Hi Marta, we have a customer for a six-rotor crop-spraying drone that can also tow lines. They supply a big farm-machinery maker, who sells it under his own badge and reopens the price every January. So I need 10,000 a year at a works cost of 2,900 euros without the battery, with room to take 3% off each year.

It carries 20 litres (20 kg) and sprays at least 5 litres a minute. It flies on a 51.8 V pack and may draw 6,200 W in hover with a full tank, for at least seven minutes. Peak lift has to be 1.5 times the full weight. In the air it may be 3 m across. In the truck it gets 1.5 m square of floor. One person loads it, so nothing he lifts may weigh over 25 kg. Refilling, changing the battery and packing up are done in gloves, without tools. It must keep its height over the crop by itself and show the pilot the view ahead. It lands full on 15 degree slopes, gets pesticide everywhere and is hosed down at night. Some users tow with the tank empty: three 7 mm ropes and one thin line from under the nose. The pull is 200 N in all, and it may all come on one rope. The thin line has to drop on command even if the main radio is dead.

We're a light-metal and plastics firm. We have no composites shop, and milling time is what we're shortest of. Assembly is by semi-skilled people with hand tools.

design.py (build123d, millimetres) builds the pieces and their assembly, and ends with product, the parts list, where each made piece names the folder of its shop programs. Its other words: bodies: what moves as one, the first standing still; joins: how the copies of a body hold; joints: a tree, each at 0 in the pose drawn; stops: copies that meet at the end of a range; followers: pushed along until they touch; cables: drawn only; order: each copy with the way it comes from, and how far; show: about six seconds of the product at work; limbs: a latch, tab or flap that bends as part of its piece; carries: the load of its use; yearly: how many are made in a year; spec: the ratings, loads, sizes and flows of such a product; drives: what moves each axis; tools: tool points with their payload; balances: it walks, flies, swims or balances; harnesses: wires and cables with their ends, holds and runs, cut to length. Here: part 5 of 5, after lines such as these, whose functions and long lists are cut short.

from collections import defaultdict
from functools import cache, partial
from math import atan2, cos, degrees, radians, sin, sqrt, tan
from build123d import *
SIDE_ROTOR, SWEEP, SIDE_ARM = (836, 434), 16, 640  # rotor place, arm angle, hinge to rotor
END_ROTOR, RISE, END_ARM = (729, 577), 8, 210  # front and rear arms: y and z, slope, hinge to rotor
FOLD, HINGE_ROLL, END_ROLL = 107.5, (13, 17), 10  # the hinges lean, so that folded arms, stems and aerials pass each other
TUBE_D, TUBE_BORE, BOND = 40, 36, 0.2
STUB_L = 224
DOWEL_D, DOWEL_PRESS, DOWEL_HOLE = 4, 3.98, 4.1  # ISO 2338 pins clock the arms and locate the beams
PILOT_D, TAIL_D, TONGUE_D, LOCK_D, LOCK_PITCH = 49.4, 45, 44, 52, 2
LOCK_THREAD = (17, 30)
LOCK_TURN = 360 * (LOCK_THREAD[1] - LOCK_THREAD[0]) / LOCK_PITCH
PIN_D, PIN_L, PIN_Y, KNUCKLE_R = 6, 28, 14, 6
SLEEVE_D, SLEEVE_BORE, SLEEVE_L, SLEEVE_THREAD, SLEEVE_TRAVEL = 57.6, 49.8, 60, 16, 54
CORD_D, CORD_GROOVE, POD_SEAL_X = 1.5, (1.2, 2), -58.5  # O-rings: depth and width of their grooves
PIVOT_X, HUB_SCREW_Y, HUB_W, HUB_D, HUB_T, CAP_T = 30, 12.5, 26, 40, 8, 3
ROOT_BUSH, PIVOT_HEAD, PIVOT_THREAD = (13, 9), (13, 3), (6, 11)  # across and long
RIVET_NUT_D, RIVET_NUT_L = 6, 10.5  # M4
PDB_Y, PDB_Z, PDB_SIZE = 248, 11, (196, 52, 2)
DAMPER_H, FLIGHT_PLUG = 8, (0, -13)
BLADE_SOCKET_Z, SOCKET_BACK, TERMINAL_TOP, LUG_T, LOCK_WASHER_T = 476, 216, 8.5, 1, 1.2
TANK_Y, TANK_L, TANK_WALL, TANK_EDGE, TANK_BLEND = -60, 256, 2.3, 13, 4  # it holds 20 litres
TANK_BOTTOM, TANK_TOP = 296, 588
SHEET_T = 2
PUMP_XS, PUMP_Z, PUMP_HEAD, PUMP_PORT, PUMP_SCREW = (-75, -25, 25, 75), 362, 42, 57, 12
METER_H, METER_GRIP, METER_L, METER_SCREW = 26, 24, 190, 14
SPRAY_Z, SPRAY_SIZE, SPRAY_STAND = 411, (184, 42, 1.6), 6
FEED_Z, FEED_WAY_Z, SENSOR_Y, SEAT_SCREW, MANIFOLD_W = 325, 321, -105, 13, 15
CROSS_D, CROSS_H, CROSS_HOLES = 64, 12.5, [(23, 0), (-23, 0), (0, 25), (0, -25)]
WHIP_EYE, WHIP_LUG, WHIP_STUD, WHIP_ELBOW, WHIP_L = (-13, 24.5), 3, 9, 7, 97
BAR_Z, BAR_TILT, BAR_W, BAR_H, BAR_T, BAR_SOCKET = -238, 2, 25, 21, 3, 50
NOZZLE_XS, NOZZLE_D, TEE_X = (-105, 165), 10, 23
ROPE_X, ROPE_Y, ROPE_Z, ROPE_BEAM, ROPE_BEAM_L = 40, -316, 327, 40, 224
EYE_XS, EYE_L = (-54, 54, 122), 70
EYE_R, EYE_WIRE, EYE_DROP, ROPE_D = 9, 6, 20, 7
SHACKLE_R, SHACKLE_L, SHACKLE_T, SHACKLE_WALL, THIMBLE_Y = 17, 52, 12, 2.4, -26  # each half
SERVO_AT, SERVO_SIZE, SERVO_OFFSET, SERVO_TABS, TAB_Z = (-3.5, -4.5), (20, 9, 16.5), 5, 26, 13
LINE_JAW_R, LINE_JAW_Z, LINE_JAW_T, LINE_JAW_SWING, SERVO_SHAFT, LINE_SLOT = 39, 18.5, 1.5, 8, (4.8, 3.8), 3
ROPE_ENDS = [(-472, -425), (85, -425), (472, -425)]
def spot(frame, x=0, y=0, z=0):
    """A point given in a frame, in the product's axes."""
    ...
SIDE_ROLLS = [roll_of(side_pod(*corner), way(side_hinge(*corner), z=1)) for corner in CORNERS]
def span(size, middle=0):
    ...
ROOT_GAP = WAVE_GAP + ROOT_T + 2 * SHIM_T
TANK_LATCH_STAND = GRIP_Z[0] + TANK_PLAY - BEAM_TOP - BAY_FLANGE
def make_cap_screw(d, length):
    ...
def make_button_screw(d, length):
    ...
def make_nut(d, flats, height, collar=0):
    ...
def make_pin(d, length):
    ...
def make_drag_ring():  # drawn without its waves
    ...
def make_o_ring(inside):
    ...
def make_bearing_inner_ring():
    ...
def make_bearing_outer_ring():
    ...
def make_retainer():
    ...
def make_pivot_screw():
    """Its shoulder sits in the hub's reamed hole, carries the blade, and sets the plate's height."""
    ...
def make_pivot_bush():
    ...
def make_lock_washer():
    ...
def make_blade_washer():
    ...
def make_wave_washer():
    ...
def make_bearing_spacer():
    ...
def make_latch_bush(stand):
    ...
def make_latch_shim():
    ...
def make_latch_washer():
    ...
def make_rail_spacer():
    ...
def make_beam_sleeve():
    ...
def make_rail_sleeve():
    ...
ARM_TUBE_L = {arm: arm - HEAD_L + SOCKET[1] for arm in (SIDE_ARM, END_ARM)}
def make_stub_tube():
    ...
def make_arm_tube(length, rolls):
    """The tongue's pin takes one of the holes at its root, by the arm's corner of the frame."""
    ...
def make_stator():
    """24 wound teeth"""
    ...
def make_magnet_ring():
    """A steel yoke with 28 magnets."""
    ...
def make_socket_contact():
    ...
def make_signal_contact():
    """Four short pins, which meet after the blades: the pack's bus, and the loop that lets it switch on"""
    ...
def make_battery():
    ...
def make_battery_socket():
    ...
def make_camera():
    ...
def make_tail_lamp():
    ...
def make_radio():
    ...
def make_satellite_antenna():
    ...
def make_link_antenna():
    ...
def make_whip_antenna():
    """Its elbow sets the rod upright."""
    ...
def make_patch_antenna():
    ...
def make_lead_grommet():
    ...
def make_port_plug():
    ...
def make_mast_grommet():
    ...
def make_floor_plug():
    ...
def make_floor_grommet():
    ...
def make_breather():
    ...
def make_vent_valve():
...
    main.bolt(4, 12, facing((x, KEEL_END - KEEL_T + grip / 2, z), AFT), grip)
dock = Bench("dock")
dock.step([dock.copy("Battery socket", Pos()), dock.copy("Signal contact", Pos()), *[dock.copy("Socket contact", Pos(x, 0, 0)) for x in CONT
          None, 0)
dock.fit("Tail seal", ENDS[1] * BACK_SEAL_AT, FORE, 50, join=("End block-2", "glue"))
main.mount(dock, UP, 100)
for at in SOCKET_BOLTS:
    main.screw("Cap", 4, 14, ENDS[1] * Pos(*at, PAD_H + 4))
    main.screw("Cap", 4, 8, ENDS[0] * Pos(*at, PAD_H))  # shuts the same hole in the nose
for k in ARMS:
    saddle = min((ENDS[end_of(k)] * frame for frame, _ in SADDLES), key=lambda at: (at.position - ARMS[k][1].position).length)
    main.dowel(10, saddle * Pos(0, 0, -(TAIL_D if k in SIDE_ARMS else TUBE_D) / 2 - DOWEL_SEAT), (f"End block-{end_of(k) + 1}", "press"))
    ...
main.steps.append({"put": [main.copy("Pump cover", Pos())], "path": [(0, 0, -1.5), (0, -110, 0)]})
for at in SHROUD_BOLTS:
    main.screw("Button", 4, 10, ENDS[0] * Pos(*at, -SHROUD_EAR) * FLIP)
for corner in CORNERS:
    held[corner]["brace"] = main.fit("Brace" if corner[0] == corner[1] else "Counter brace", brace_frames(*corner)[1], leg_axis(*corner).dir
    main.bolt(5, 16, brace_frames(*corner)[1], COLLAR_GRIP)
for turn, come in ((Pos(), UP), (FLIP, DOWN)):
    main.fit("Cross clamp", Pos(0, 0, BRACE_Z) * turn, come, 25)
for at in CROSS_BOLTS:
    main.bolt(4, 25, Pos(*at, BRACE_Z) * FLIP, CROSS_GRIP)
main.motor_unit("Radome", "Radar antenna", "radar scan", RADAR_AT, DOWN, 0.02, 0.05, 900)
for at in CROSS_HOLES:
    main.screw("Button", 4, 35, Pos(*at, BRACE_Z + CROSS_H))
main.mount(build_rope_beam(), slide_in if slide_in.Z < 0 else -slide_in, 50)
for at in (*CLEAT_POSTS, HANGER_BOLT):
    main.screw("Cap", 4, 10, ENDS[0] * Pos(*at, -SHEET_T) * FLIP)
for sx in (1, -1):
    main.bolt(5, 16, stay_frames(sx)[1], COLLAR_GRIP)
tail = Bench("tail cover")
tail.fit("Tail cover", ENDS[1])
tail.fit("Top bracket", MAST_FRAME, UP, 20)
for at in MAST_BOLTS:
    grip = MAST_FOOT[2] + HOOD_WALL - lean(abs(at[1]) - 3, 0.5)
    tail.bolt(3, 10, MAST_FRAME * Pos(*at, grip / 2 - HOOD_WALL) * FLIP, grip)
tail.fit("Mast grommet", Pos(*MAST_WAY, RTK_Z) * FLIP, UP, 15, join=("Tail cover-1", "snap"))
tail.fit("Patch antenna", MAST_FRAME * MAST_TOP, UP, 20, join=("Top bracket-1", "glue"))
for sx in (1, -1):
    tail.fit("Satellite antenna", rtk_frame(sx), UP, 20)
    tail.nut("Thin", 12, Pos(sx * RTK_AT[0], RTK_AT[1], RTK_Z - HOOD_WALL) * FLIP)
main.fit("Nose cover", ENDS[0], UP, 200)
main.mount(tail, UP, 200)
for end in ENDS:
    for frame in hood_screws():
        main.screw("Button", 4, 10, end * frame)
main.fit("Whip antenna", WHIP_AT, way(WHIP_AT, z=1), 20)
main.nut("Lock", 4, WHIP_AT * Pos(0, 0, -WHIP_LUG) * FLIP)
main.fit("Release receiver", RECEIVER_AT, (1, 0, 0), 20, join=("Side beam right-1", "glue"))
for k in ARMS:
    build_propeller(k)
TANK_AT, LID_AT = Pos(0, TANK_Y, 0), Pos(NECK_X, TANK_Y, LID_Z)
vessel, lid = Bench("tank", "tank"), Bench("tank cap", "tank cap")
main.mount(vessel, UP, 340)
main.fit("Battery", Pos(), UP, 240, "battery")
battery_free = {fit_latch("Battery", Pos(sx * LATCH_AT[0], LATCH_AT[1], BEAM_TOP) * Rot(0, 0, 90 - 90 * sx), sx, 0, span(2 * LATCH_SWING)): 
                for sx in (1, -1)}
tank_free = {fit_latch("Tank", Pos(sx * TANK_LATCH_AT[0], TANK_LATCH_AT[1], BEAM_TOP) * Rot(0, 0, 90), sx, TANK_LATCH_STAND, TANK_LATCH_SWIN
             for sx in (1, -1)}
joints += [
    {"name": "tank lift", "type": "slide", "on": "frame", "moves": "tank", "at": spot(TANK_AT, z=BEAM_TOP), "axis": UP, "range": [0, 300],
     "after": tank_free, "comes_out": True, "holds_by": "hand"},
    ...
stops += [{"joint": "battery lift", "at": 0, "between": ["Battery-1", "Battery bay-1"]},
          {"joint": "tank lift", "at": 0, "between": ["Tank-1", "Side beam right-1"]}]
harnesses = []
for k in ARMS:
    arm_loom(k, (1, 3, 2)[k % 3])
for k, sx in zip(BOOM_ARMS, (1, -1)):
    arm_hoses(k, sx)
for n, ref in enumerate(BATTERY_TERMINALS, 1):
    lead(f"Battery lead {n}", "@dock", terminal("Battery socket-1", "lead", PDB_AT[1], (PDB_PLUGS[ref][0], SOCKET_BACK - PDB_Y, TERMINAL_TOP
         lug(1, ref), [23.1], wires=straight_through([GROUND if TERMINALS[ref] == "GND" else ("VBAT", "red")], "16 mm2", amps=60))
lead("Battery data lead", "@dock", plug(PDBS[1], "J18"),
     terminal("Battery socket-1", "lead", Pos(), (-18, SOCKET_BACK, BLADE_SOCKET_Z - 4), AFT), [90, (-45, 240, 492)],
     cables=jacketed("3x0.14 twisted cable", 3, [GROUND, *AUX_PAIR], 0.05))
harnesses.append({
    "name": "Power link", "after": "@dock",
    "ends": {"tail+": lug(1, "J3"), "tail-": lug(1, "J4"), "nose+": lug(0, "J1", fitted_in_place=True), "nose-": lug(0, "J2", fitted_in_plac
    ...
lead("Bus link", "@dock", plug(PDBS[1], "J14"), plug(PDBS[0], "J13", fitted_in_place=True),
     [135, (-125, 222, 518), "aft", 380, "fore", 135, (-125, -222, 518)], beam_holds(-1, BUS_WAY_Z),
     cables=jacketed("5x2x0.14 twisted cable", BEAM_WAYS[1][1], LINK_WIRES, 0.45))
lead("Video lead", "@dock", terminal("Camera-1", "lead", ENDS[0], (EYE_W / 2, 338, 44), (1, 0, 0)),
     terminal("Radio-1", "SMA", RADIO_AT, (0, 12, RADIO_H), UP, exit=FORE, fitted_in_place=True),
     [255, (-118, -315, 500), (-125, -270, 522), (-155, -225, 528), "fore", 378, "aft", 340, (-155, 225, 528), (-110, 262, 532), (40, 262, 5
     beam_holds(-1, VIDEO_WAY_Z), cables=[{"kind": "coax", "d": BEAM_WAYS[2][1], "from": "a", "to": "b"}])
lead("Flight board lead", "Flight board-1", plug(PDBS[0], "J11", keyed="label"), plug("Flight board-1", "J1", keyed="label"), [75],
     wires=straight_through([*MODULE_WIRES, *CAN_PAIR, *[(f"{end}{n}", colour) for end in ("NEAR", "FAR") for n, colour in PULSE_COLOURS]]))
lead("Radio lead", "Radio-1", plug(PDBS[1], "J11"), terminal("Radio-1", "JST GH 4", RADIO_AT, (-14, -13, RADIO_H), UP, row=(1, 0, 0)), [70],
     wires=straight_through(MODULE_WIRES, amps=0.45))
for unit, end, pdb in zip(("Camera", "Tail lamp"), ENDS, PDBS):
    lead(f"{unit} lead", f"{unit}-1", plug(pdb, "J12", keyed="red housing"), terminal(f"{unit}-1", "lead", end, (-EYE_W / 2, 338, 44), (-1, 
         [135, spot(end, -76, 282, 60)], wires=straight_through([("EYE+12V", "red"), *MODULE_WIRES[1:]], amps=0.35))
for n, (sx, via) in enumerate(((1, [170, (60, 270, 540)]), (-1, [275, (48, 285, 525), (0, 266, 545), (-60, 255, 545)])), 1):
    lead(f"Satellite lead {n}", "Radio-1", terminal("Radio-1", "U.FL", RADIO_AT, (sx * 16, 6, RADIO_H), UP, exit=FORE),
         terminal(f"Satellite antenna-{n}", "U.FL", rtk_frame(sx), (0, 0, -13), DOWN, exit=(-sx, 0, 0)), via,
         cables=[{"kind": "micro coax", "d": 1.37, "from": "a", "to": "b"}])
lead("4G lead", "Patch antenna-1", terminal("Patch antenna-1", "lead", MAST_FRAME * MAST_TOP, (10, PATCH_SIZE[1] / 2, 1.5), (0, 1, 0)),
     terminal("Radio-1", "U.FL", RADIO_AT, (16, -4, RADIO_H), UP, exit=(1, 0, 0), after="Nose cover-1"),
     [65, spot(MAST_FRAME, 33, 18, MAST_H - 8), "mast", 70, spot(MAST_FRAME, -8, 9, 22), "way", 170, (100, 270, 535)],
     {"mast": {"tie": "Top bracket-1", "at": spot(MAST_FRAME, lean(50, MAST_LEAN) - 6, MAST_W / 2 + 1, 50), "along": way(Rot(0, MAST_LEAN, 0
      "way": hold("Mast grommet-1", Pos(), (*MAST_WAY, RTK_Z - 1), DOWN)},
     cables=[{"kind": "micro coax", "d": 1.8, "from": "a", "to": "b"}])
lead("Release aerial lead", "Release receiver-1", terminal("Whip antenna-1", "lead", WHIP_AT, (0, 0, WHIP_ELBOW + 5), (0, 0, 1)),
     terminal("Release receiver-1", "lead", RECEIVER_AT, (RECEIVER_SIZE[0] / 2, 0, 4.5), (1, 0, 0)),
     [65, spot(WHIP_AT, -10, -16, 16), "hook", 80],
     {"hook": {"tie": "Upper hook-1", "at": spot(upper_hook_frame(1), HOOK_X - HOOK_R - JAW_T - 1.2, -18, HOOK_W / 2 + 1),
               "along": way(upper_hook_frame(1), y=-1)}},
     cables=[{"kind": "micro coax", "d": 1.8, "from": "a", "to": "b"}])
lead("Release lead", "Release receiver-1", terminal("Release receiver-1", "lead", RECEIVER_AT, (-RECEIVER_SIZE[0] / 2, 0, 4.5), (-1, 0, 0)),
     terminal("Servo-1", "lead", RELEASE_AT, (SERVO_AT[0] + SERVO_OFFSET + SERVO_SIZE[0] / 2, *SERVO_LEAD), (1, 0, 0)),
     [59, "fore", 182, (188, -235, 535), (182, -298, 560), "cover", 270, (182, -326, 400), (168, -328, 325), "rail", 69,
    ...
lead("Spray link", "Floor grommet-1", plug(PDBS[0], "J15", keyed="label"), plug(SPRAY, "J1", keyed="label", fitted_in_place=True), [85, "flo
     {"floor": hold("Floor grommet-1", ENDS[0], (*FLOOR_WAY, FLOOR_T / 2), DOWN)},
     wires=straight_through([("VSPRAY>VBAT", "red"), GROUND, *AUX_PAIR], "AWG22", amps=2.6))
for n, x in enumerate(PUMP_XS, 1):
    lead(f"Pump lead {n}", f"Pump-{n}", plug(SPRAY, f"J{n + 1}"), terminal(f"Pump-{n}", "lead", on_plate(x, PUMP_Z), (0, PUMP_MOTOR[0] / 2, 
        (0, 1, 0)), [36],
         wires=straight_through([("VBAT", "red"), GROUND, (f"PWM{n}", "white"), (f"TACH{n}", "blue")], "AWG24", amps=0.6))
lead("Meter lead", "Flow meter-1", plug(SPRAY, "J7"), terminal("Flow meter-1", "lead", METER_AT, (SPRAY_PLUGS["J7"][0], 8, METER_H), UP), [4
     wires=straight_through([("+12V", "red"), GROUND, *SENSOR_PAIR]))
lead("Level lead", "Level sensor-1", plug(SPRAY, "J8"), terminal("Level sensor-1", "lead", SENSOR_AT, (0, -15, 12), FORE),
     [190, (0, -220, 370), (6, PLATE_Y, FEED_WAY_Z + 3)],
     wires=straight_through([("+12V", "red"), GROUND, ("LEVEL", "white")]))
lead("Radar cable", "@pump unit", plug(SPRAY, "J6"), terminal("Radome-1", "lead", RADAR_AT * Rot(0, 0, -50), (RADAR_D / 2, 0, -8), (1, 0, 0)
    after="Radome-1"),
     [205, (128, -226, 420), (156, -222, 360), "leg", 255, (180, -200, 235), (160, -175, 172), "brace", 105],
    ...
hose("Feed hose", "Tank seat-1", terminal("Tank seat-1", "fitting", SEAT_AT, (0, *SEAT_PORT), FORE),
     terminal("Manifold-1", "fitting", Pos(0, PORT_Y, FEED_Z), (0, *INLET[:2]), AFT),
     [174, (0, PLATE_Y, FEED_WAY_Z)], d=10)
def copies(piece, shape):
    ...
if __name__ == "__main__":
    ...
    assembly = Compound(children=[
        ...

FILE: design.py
        *copies("Radio", make_radio()),  # Radio
        *copies("Camera", make_camera()),  # Camera
        *copies("Tail lamp", make_tail_lamp()),  # Tail lamp
        *copies("Battery socket", make_battery_socket()),  # Battery socket
        *copies("Socket contact", make_socket_contact()),  # Socket contact
        *copies("Hinge pin", make_pin(PIN_D, PIN_L)),  # Hinge pin
        *copies("End tube", make_arm_tube(ARM_TUBE_L[END_ARM], [-END_ROLL])),  # End tube
        *copies("Stub tube", make_stub_tube()),  # Stub tube
        *copies("Magnet ring", make_magnet_ring()),  # Magnet ring
        *copies("Bearing outer ring", make_bearing_outer_ring()),  # Bearing outer ring
        *copies("Bearing inner ring", make_bearing_inner_ring()),  # Bearing inner ring
        *copies("Bearing spacer", make_bearing_spacer()),  # Bearing spacer
        *copies("Stator", make_stator()),  # Stator
        *copies("Retainer", make_retainer()),  # Retainer
        *copies("Side tube", make_arm_tube(ARM_TUBE_L[SIDE_ARM], SIDE_ROLLS)),  # Side tube
        *copies("Lead grommet", make_lead_grommet()),  # Lead grommet
        *copies("Spray valve", make_spray_valve()),  # Spray valve
        *copies("Link antenna", make_link_antenna()),  # Link antenna
        *copies("Nozzle body", make_nozzle_body()),  # Nozzle body
        *copies("Nozzle cap", make_nozzle_cap()),  # Nozzle cap
        *copies("Hose tee", make_hose_tee()),  # Hose tee
        *copies("Radome", make_radome()),  # Radome
        *copies("Radar antenna", make_radar_antenna()),  # Radar antenna
        *copies("Rail sleeve", make_rail_sleeve()),  # Rail sleeve
        *copies("Servo", make_servo()),  # Servo
        *copies("Servo shaft", make_servo_shaft()),  # Servo shaft
        *copies("Release receiver", make_release_receiver()),  # Release receiver
        *copies("Patch antenna", make_patch_antenna()),  # Patch antenna
        *copies("Mast grommet", make_mast_grommet()),  # Mast grommet
        *copies("Eye bolt", make_eye_bolt()),  # Eye bolt
        *copies("Rail spacer", make_rail_spacer()),  # Rail spacer
        *copies("Beam sleeve", make_beam_sleeve()),  # Beam sleeve
        *copies("Satellite antenna", make_satellite_antenna()),  # Satellite antenna
        *copies("Whip antenna", make_whip_antenna()),  # Whip antenna
        *copies("Pivot bush", make_pivot_bush()),  # Pivot bush
        *copies("Wave washer", make_wave_washer()),  # Wave washer
        *copies("Blade washer", make_blade_washer()),  # Blade washer
        *copies("Tank valve", make_tank_valve()),  # Tank valve
        *copies("Vent valve", make_vent_valve()),  # Vent valve
        *copies("Battery", make_battery()),  # Battery
        *copies("Latch bush", make_latch_bush(0)),  # Latch bush
        *copies("Latch shim", make_latch_shim()),  # Latch shim
        *copies("Latch washer", make_latch_washer()),  # Latch washer
        *copies("Tank latch bush", make_latch_bush(TANK_LATCH_STAND)),  # Tank latch bush
        *copies("Drag ring", make_drag_ring()),  # Drag ring
        *copies("Pivot screw", make_pivot_screw()),  # Pivot screw
        *copies("Lock washer", make_lock_washer()),  # Lock washer
        *copies("Signal contact", make_signal_contact()),  # Signal contact
        *copies("Port plug", make_port_plug()),  # Port plug
        *copies("Floor plug", make_floor_plug()),  # Floor plug
        *copies("Floor grommet", make_floor_grommet()),  # Floor grommet
        *copies("Breather", make_breather()),  # Breather
        *copies("Pod O-ring", make_o_ring(TUBE_D)),  # Pod O-ring
        *copies("Port O-ring", make_o_ring(8)),  # Port O-ring

        *copies("Dowel 4x6", make_pin(DOWEL_D, 6)),  # Dowel 4x6
        *copies("Dowel 4x10", make_pin(DOWEL_D, 10)),  # Dowel 4x10
        *copies("Dowel 4x14", make_pin(DOWEL_D, 14)),  # Dowel 4x14
        *copies("Cap screw M4x14", make_cap_screw(4, 14)),  # Cap screw M4x14
        *copies("Button screw M4x40", make_button_screw(4, 40)),  # Button screw M4x40
        *copies("Lock nut M4", make_nut(4, 7, 3.2, 5)),  # Lock nut M4
        *copies("Button screw M4x35", make_button_screw(4, 35)),  # Button screw M4x35
        *copies("Cap screw M5x20", make_cap_screw(5, 20)),  # Cap screw M5x20
        *copies("Cap screw M5x16", make_cap_screw(5, 16)),  # Cap screw M5x16
        *copies("Cap screw M3x8", make_cap_screw(3, 8)),  # Cap screw M3x8
        *copies("Button screw M4x10", make_button_screw(4, 10)),  # Button screw M4x10
        *copies("Button screw M3x30", make_button_screw(3, 30)),  # Button screw M3x30
        *copies("Cap screw M4x10", make_cap_screw(4, 10)),  # Cap screw M4x10
        *copies("Button screw M5x8", make_button_screw(5, 8)),  # Button screw M5x8
        *copies("Cap screw M3x6", make_cap_screw(3, 6)),  # Cap screw M3x6
        *copies("Button screw M4x12", make_button_screw(4, 12)),  # Button screw M4x12
        *copies("Button screw M5x10", make_button_screw(5, 10)),  # Button screw M5x10
        *copies("Cap screw M4x8", make_cap_screw(4, 8)),  # Cap screw M4x8
        *copies("Thin nut M6", make_nut(6, 10, 3.2)),  # Thin nut M6
        *copies("Lock nut M3", make_nut(3, 5.5, 2.4, 4)),  # Lock nut M3
        *copies("Button screw M5x16", make_button_screw(5, 16)),  # Button screw M5x16
        *copies("Lock nut M5", make_nut(5, 8, 4.7, 6.2)),  # Lock nut M5
        *copies("Cap screw M4x30", make_cap_screw(4, 30)),  # Cap screw M4x30
        *copies("Button screw M4x20", make_button_screw(4, 20)),  # Button screw M4x20
        *copies("Lock nut M6", make_nut(6, 10, 5.2, 7)),  # Lock nut M6
        *copies("Button screw M5x50", make_button_screw(5, 50)),  # Button screw M5x50
        *copies("Thin nut M12", make_nut(12, 18, 6)),  # Thin nut M12
        *copies("Cap screw M2x6", make_cap_screw(2, 6)),  # Cap screw M2x6
        *copies("Cap screw M2x8", make_cap_screw(2, 8)),  # Cap screw M2x8
        *copies("Cap screw M3x16", make_cap_screw(3, 16)),  # Cap screw M3x16
        *copies("Button screw M3x10", make_button_screw(3, 10)),  # Button screw M3x10
        *copies("Button screw M4x30", make_button_screw(4, 30)),  # Button screw M4x30
        *copies("Button screw M4x25", make_button_screw(4, 25)),  # Button screw M4x25
    ])


def thread(male, d, pitch, start, end):
    return {"male": male, "d": d, "pitch": pitch, "from": start, "to": end}


def made(material, finish, *names, **more):
    return {name: {"folder": name.lower().replace(" ", "_"), "material": material, "finish": finish, **more} for name in names}


def bought(name, material, finish, grams, *threads):
    return {"bought": name, "material": material, "finish": finish, "grams": grams, **({"threads": list(threads)} if threads else {})}


BLACK, PAINT, GREY, RUBBER = "#1d1c1b plastic", "#201f1e paint", "#33312e plastic", "black rubber"
MOTOR = "frameless brushless outrunner motor 8421, 24 slots, 28 poles, 75 rpm/V, 52 V, 2400 W peak"
BEARING = "BEARING 6001-2RS C3"  # lips against the spray, and wide play, since both its rings are pressed
PUMP = "diaphragm pump with brushless motor and driver, 52 V 30 W, 1.5 L/min at 3 bar"
DOCK = "floating blade connector 60 V, 200 A without end and 300 A for 30 s, with four signal pins and leads"
RADAR = "24 GHz radar on a brushless scanning motor, 52 V 12 W, IP67, with brass inserts"
SERVO = "sub-micro servo with metal gears, 20 x 9 x 16, 5 V, 0.15 N m"
ROPE_STARTS = [spot(shackle_frame(0), y=-SHACKLE_L), (EYE_XS[1], ROPE_Y, EYE_Z - EYE_R), spot(shackle_frame(2), y=-SHACKLE_L)]
ropes = [{"d": ROPE_D, "finish": "#4a453e fabric", "through": [["frame", at, (far - x, 0, z - top)] for at in ((x, y, top), (far, y, z))]}
         for (x, y, top), (far, z) in zip(ROPE_STARTS, ROPE_ENDS)]
LINE_START = spot(RELEASE_AT, SERVO_AT[0], SERVO_AT[1] - LINE_JAW_R, LINE_JAW_Z + LINE_JAW_T / 2)
tag_line = {"d": 1.5, "finish": "light grey fabric",
            "through": [["frame", at, DOWN] for at in (LINE_START, (32, ROPE_Y - 13, ROPE_ENDS[1][1]))]}


def running(turns):
    """Rotors and pumps after so many turns, and the radar after half as many, each hub standing ready for folding."""
    return {**{f"rotor {k}": stowed(k)[f"rotor {k}"] + 360 * turns * hand_of(k) for k in ARMS}, **{f"pump {n}": 360 * turns for n in range(1, 5)},
            "radar scan": 180 * turns}


def released(share):
    """Blades swung back and sleeves run off."""
    moves = {name: value for k in ARMS for name, value in {**freed(k), f"lock {k}.turn": LOCK_TURN}.items() if not name.startswith("rotor")}
    return {name: share * value for name, value in moves.items()}


def folding(arms, angle):
    return {f"fold {k}": angle for k in arms}


product = {
    "name": "Folding six-rotor crop sprayer",
    "yearly": 10000,
    "pieces": {
        **made("aluminium A380", PAINT, "End block", "Side cap", "End cap", "Hinge tongue", "Motor seat", "Pod clamp", "Motor base", "Bell",
               "Blade hub"),
        **made("aluminium A380", PAINT, "Hinge fork", threads=[thread(True, LOCK_D, LOCK_PITCH, (LOCK_THREAD[0], 0, 0), (LOCK_THREAD[1], 0, 0))]),
        **made("PA6-GF30", BLACK, "Lock sleeve", threads=[thread(False, LOCK_D, LOCK_PITCH, (-SLEEVE_L / 2, 0, 0),
            (SLEEVE_THREAD - SLEEVE_L / 2, 0, 0))]),
        **made("aluminium A380", PAINT, "Leg socket right", "Leg socket left"),
        **made("PA6-GF30", BLACK, "Pod cover", "Blade CCW", "Blade CW", "Battery bay", "Battery latch", "Upper hook", "Leg hook right",
               "Leg hook left", "Cross clamp", "Stem socket", "T bar", "Tank latch", "Top bracket"),
        **made("PA6-GF30", "#b5a693 plastic", "Rope shackle"),
        **made("PA6-GF30", "white plastic", "Release case"),
        **made("stainless steel 304", "stainless steel", "Release jaw"),
        **made("PA6-GF30", BLACK, "Hose clip", flexible=True),
        **made("PC-ABS", GREY, "Nose cover", "Tail cover"),
        **made("PC-ABS", BLACK, "Pump cover"),
        **made("HDPE", GREY, "Tank", "Tank foot"),
        **made("PP", BLACK, "Tank cap", "Manifold", "Manifold lid"),
        **made("stainless steel 303", "stainless steel", "Motor shaft"),
        **made("aluminium 5052-H32", PAINT, "Hub plate", "Pump plate", "Keel", "Hanger", "Beam cleat"),
        **made("aluminium 6061-T6", PAINT, "Side beam right", "Side beam left", "Leg", "Stem", "Rope beam", "Rope rail"),
        **made("aluminium 6061-T6", "aluminium", "Skid", "Nut plate", "Stub plug"),
        **made("aluminium 6061-T4", PAINT, "Brace", "Counter brace", "Stay left", "Stay right"),
        **made("aluminium 6063-T6", PAINT, "Leg collar", "Arm clamp"),
        **made("rubber EPDM", RUBBER, "Tube grommet", "Root grommet", "Stub grommet", "Phase grommet", "Beam plug", "Foot"),
        **made("foam", RUBBER, "Cap gasket", "Pod gasket", "Hood gasket", "Arm seal", "End seal", "Nose seal",
               "Tail seal"),  # closed-cell EPDM
        **made("silicone", "grey rubber", "Gap pad"),
        **made("FR4", "green plastic", "ESC board", "Distribution board", "Flight board", "Spray board"),
        **{piece: {"bought": norm, "material": "stainless steel 304", "finish": "stainless steel"} for piece, norm in standard.items()},
        "Hinge pin": {"bought": f"ISO2338 {PIN_D}x{PIN_L}", "material": "stainless steel 304", "finish": "stainless steel"},
        "Pod O-ring": {"bought": f"ORING {TUBE_D}x{CORD_D}", "material": "rubber EPDM"},
        "Port O-ring": {"bought": f"ORING 8x{CORD_D}", "material": "rubber FKM"},
        "Drag ring": bought("tolerance ring 6 x 7 x 6 for friction hinges, slips at 1.3 N m", "stainless spring steel 301", "stainless steel", 0.2),
        "Pivot screw": bought("low-head shoulder screw 8 x 16, M6, stainless A4-80", "stainless steel 316", "stainless steel", 11,
                              thread(True, PIVOT_THREAD[0], 1, (0, 0, HUB_T + ROOT_GAP), (0, 0, HUB_T + ROOT_GAP + PIVOT_THREAD[1]))),
        "Lock washer": bought("conical spring washer DIN 6796 M5, stainless", "stainless spring steel 301", "stainless steel", 0.7),
        "Port plug": bought("blind rubber grommet 6.5", "rubber EPDM", RUBBER, 0.3),
        "Floor plug": bought("blind rubber grommet 14", "rubber EPDM", RUBBER, 1.2),
        "Floor grommet": bought("rubber cable grommet 5 x 14", "rubber EPDM", RUBBER, 1.1),
        "Breather": bought("self-adhesive membrane vent 10, IP67", "PET", "white plastic", 0.05),
        "Wave washer": {"bought": "DIN137 M8"},
        "Standoff": {"bought": f"STANDOFF M3x{SHEET_T + SPRAY_STAND}"},
        "Bearing inner ring": {"bought": BEARING, "material": "bearing steel 100Cr6", "finish": "steel"},
        "Bearing outer ring": {"bought": BEARING, "material": "bearing steel 100Cr6", "finish": "steel"},
        "Retainer": bought("large washer 5.3 x 15 x 1.2, stainless", "stainless steel 304", "stainless steel", 1.5),
        "Pivot bush": bought("plain bush 8 x 13 x 9, hard-anodised aluminium", "aluminium 7075-T6", "aluminium", 2),
        "Beam sleeve": bought("spacer sleeve 6.2 x 8, cut to 38.5, stainless", "stainless steel 304", "stainless steel", 6.1),
        "Rail sleeve": bought("spacer sleeve 6.2 x 8, cut to 13.5, stainless", "stainless steel 304", "stainless steel", 2.1),
        "Latch bush": bought("spacer sleeve 4.2 x 8 x 10, stainless", "stainless steel 304", "stainless steel", 2.9),
        "Tank latch bush": bought("spacer sleeve 4.2 x 8, cut to 24.5, stainless", "stainless steel 304", "stainless steel", 7),
        "Latch shim": bought("shim ring 8 x 16 x 0.5, stainless", "stainless steel 304", "stainless steel", 0.6),
        "Latch washer": bought("large washer 4.3 x 16 x 1.2, stainless", "stainless steel 304", "stainless steel", 1.8),
        "Rail spacer": bought("spacer 6.4 x 12 x 3, aluminium", "aluminium 6061-T6", "aluminium", 0.7),
        "Bearing spacer": bought("precision spacer 12.2 x 16 x 11, aluminium", "aluminium 6061-T6", "aluminium", 2.5),
        "Rivet nut": bought("knurled blind rivet nut M4, flush head, stainless", "stainless steel 304", "stainless steel", 1.2,
                            thread(False, 4, 0.7, (0, 0, -4), (0, 0, -RIVET_NUT_L))),
        "Blade washer": bought("nylon friction washer 8.1 x 24 x 0.5", "PA6", "white plastic", 0.2),
        **{piece: bought(f"roll-wrapped carbon fibre tube 40 x 36, {length} long, glass outer ply, ends ground, drilled and lacquered",
                         "carbon fibre", BLACK, round(0.37 * length))
           for piece, length in (("Side tube", ARM_TUBE_L[SIDE_ARM]), ("End tube", ARM_TUBE_L[END_ARM]), ("Stub tube", STUB_L))},
        "Stator": bought(MOTOR, "electrical steel M270-35A", "copper", 330),
        "Magnet ring": bought(MOTOR, "mild steel S235", PAINT, 165),
        "Battery": bought("hard-cased lithium battery pack 14S, 51.8 V 18 Ah, with protection board, thermistor, fuse, soft-start power switch "
                          "and a gauge that reports on CAN", "PC-ABS", GREY, 6400),
        "Battery socket": bought(DOCK, "PBT-GF30", BLACK, 90),
        "Socket contact": bought(DOCK, "brass C260", "brass", 10),
        "Signal contact": bought(DOCK, "brass C260", "brass", 1),
        "Power terminal": bought("through-hole power terminal M5, 85 A, tinned brass", "brass C260", "tin", 4.5,
                                 thread(False, 5, 0.8, (0, 0, TERMINAL_TOP), (0, 0, PDB_SIZE[2]))),
        "Camera": bought("FPV camera with two lamps and video on coax, 12 V 4 W, IP67", "PC", BLACK, 70),
        "Tail lamp": bought("LED status lamp, 12 V 1 W, IP67", "PC", BLACK, 35),
        "Radio": bought("radio link with video input, and RTK receiver module, 12 V 5 W", "aluminium 6061-T6", PAINT, 60),
        "Damper": bought("rubber bobbin mount M3, male and female", "rubber NR", RUBBER, 1.5,
                         thread(True, 3, 0.5, (0, 0, 0), (0, 0, -6)), thread(False, 3, 0.5, (0, 0, DAMPER_H), (0, 0, 2))),
        "Satellite antenna": bought("helical RTK antenna, M12 stud", "ASA", GREY, 35, thread(True, 12, 1.75, (0, 0, 0), (0, 0, -13))),
        "Link antenna": bought("2.4 and 5.8 GHz rod antenna, M6 stud", "ASA", BLACK, 9, thread(True, 6, 1, (0, 0, 0), (0, 0, -7))),
        "Whip antenna": bought("elbow whip antenna, M4 stud", "ASA", BLACK, 6, thread(True, 4, 0.7, (0, 0, 0), (0, 0, -WHIP_STUD))),
        "Lead grommet": bought("rubber cable grommet 3 x 6.5", "rubber EPDM", RUBBER, 0.3),
        "Way grommet": bought("rubber sleeve grommet 18 x 22", "rubber EPDM", RUBBER, 1.2),
        "Vent valve": bought("umbrella check valve 13, lets air in", "rubber EPDM", RUBBER, 0.2),
        "Radome": bought(RADAR, "PC", BLACK, 230, *[thread(False, 4, 0.7, (*at, 0), (*at, -12)) for at in CROSS_HOLES]),
        "Radar antenna": bought(RADAR, "FR4", "green plastic", 70),
        "Pump": bought(PUMP, "PP-GF30", BLACK, 150, *[thread(False, 3, 0.5, (x, 0, 0), (x, 0, 7)) for x in span(2 * PUMP_SCREW)],
                       *[thread(False, 3, 0.5, (METER_SCREW, side * PUMP_HEAD / 2, PUMP_PORT), (METER_SCREW, side * (PUMP_HEAD / 2 - 8), PUMP_PORT))
                         for side in (1, -1)]),
        "Pump rotor": bought(PUMP, "steel C45", "steel", 50),
        "Flow meter": bought("two-channel electromagnetic flow meter, two inlets and one outlet a channel, 12 V 1 W", "PP-GF30", BLACK, 190),
        "Tank seat": bought("drop-in tank coupling, socket with EPDM seal, which opens the outlet's valve", "PP", BLACK, 30,
                            *[thread(False, 4, 0.7, (x, 0, 0), (x, 0, 10)) for x in span(2 * SEAT_SCREW)]),
        "Tank valve": bought("spin-weld tank outlet with check valve and strainer", "HDPE", BLACK, 22),
        "Level sensor": bought("capacitive liquid level sensor, 12 V 0.1 W", "PBT-GF30", BLACK, 22,
                               *[thread(False, 4, 0.7, (0, y, 0), (0, y, 10)) for y in (10, -10)]),
        "Spray valve": bought("solenoid shut-off valve, 52 V 3 W, 6 mm ports, sealed M5 socket", "PP-GF30", BLACK, 60),
        "Nozzle body": bought("elbow nozzle body with anti-drip valve, M10x1", "PP", BLACK, 6, thread(True, NOZZLE_D, 1, (0, 0, 0), (0, 0, -10))),
        "Nozzle cap": bought("nozzle cap with 110 degree flat-fan tip, M10x1", "acetal (POM)", BLACK, 5,
                             thread(False, NOZZLE_D, 1, (0, 0, 0), (0, 0, -8))),
        "Hose tee": bought("push-in tee 6 mm with M6 stud", "acetal (POM)", BLACK, 9, thread(True, 6, 1, (0, 0, 0), (0, 0, -BAR_T - 5))),
        "Hose holder": bought("self-adhesive hose holder 6 mm", "PA6", BLACK, 2),
        "Eye bolt": bought(f"eye bolt M6x{EYE_L}, stainless", "stainless steel 304", "stainless steel", 36,
                           thread(True, 6, 1, (0, 0, 0), (0, 0, EYE_L))),
        "Servo": bought(SERVO, "PA6", BLACK, 6),
        "Servo shaft": bought(SERVO, "brass C260", "brass", 1.2, thread(False, 2, 0.4, (0, 0, LINE_JAW_Z + 1.4), (0, 0, LINE_JAW_Z - 5.1))),
        "Release receiver": bought("one-channel radio receiver with its own lithium cell, sealed 5 V servo socket with cap, self-adhesive", "ABS", BLACK, 16),
        "Patch antenna": bought("flat self-adhesive 4G antenna with coax lead, IP67", "ASA", BLACK, 6),
        "Mast grommet": bought("rubber cable grommet 2 x 6.5", "rubber EPDM", RUBBER, 0.3),
    },
    "bodies": dict(bodies),
    "joins": joins,
    "joints": joints,
    "stops": stops,
    "limbs": limbs,
    "followers": followers,
    "drives": drives,
    "tools": [{"on": "Tank-1", "at": (0, TANK_Y, 465), "payload_kg": 20}],
    "carries": [{"on": ["Tank-1"], "newtons": 200}],
    "balances": True,
    "harnesses": harnesses,
    "cables": [*ropes, tag_line],
    "order": groups + main.steps,
    "show": [{"move": running(3), "seconds": 2, "steady": True},
             {"move": {**running(4), "line release": LINE_JAW_SWING}, "seconds": 0.7, "steady": True},
             {"move": {**released(1), "line release": 0}, "seconds": 0.6},
             {"move": folding((1, 2, 4, 6), FOLD), "seconds": 0.8}, {"move": folding(BOOM_ARMS, FOLD), "seconds": 0.8},
             {"move": folding(BOOM_ARMS, 0), "seconds": 0.6}, {"move": folding(ARMS, 0), "seconds": 0.6},
             {"move": released(0), "seconds": 0.5}, {"move": running(6), "seconds": 1.3, "steady": True}],
    "spec": {"grams": 28100,
             "size": [None, None, 732], "volts": 51.8, "watts": 6200,
             "loads": [{"on": "Motor seat-2", "newtons": 132, "way": UP},  # a rotor's peak thrust
                       {"on": "Eye bolt-2", "newtons": 200, "way": (0, 0.5, -0.87)},  # the payload on the ropes, trailing
                       {"in": "Tank-1", "bar": 0.03}],  # the head of a full tank
             "flows": [{"of": "water", "bar": 0.03, "in": spot(TANK_AT, z=TANK_BOTTOM), "out": spot(SEAT_AT, 0, SEAT_PORT[0] + 2, SEAT_PORT[1]),
                        "bore": 5}]},
}
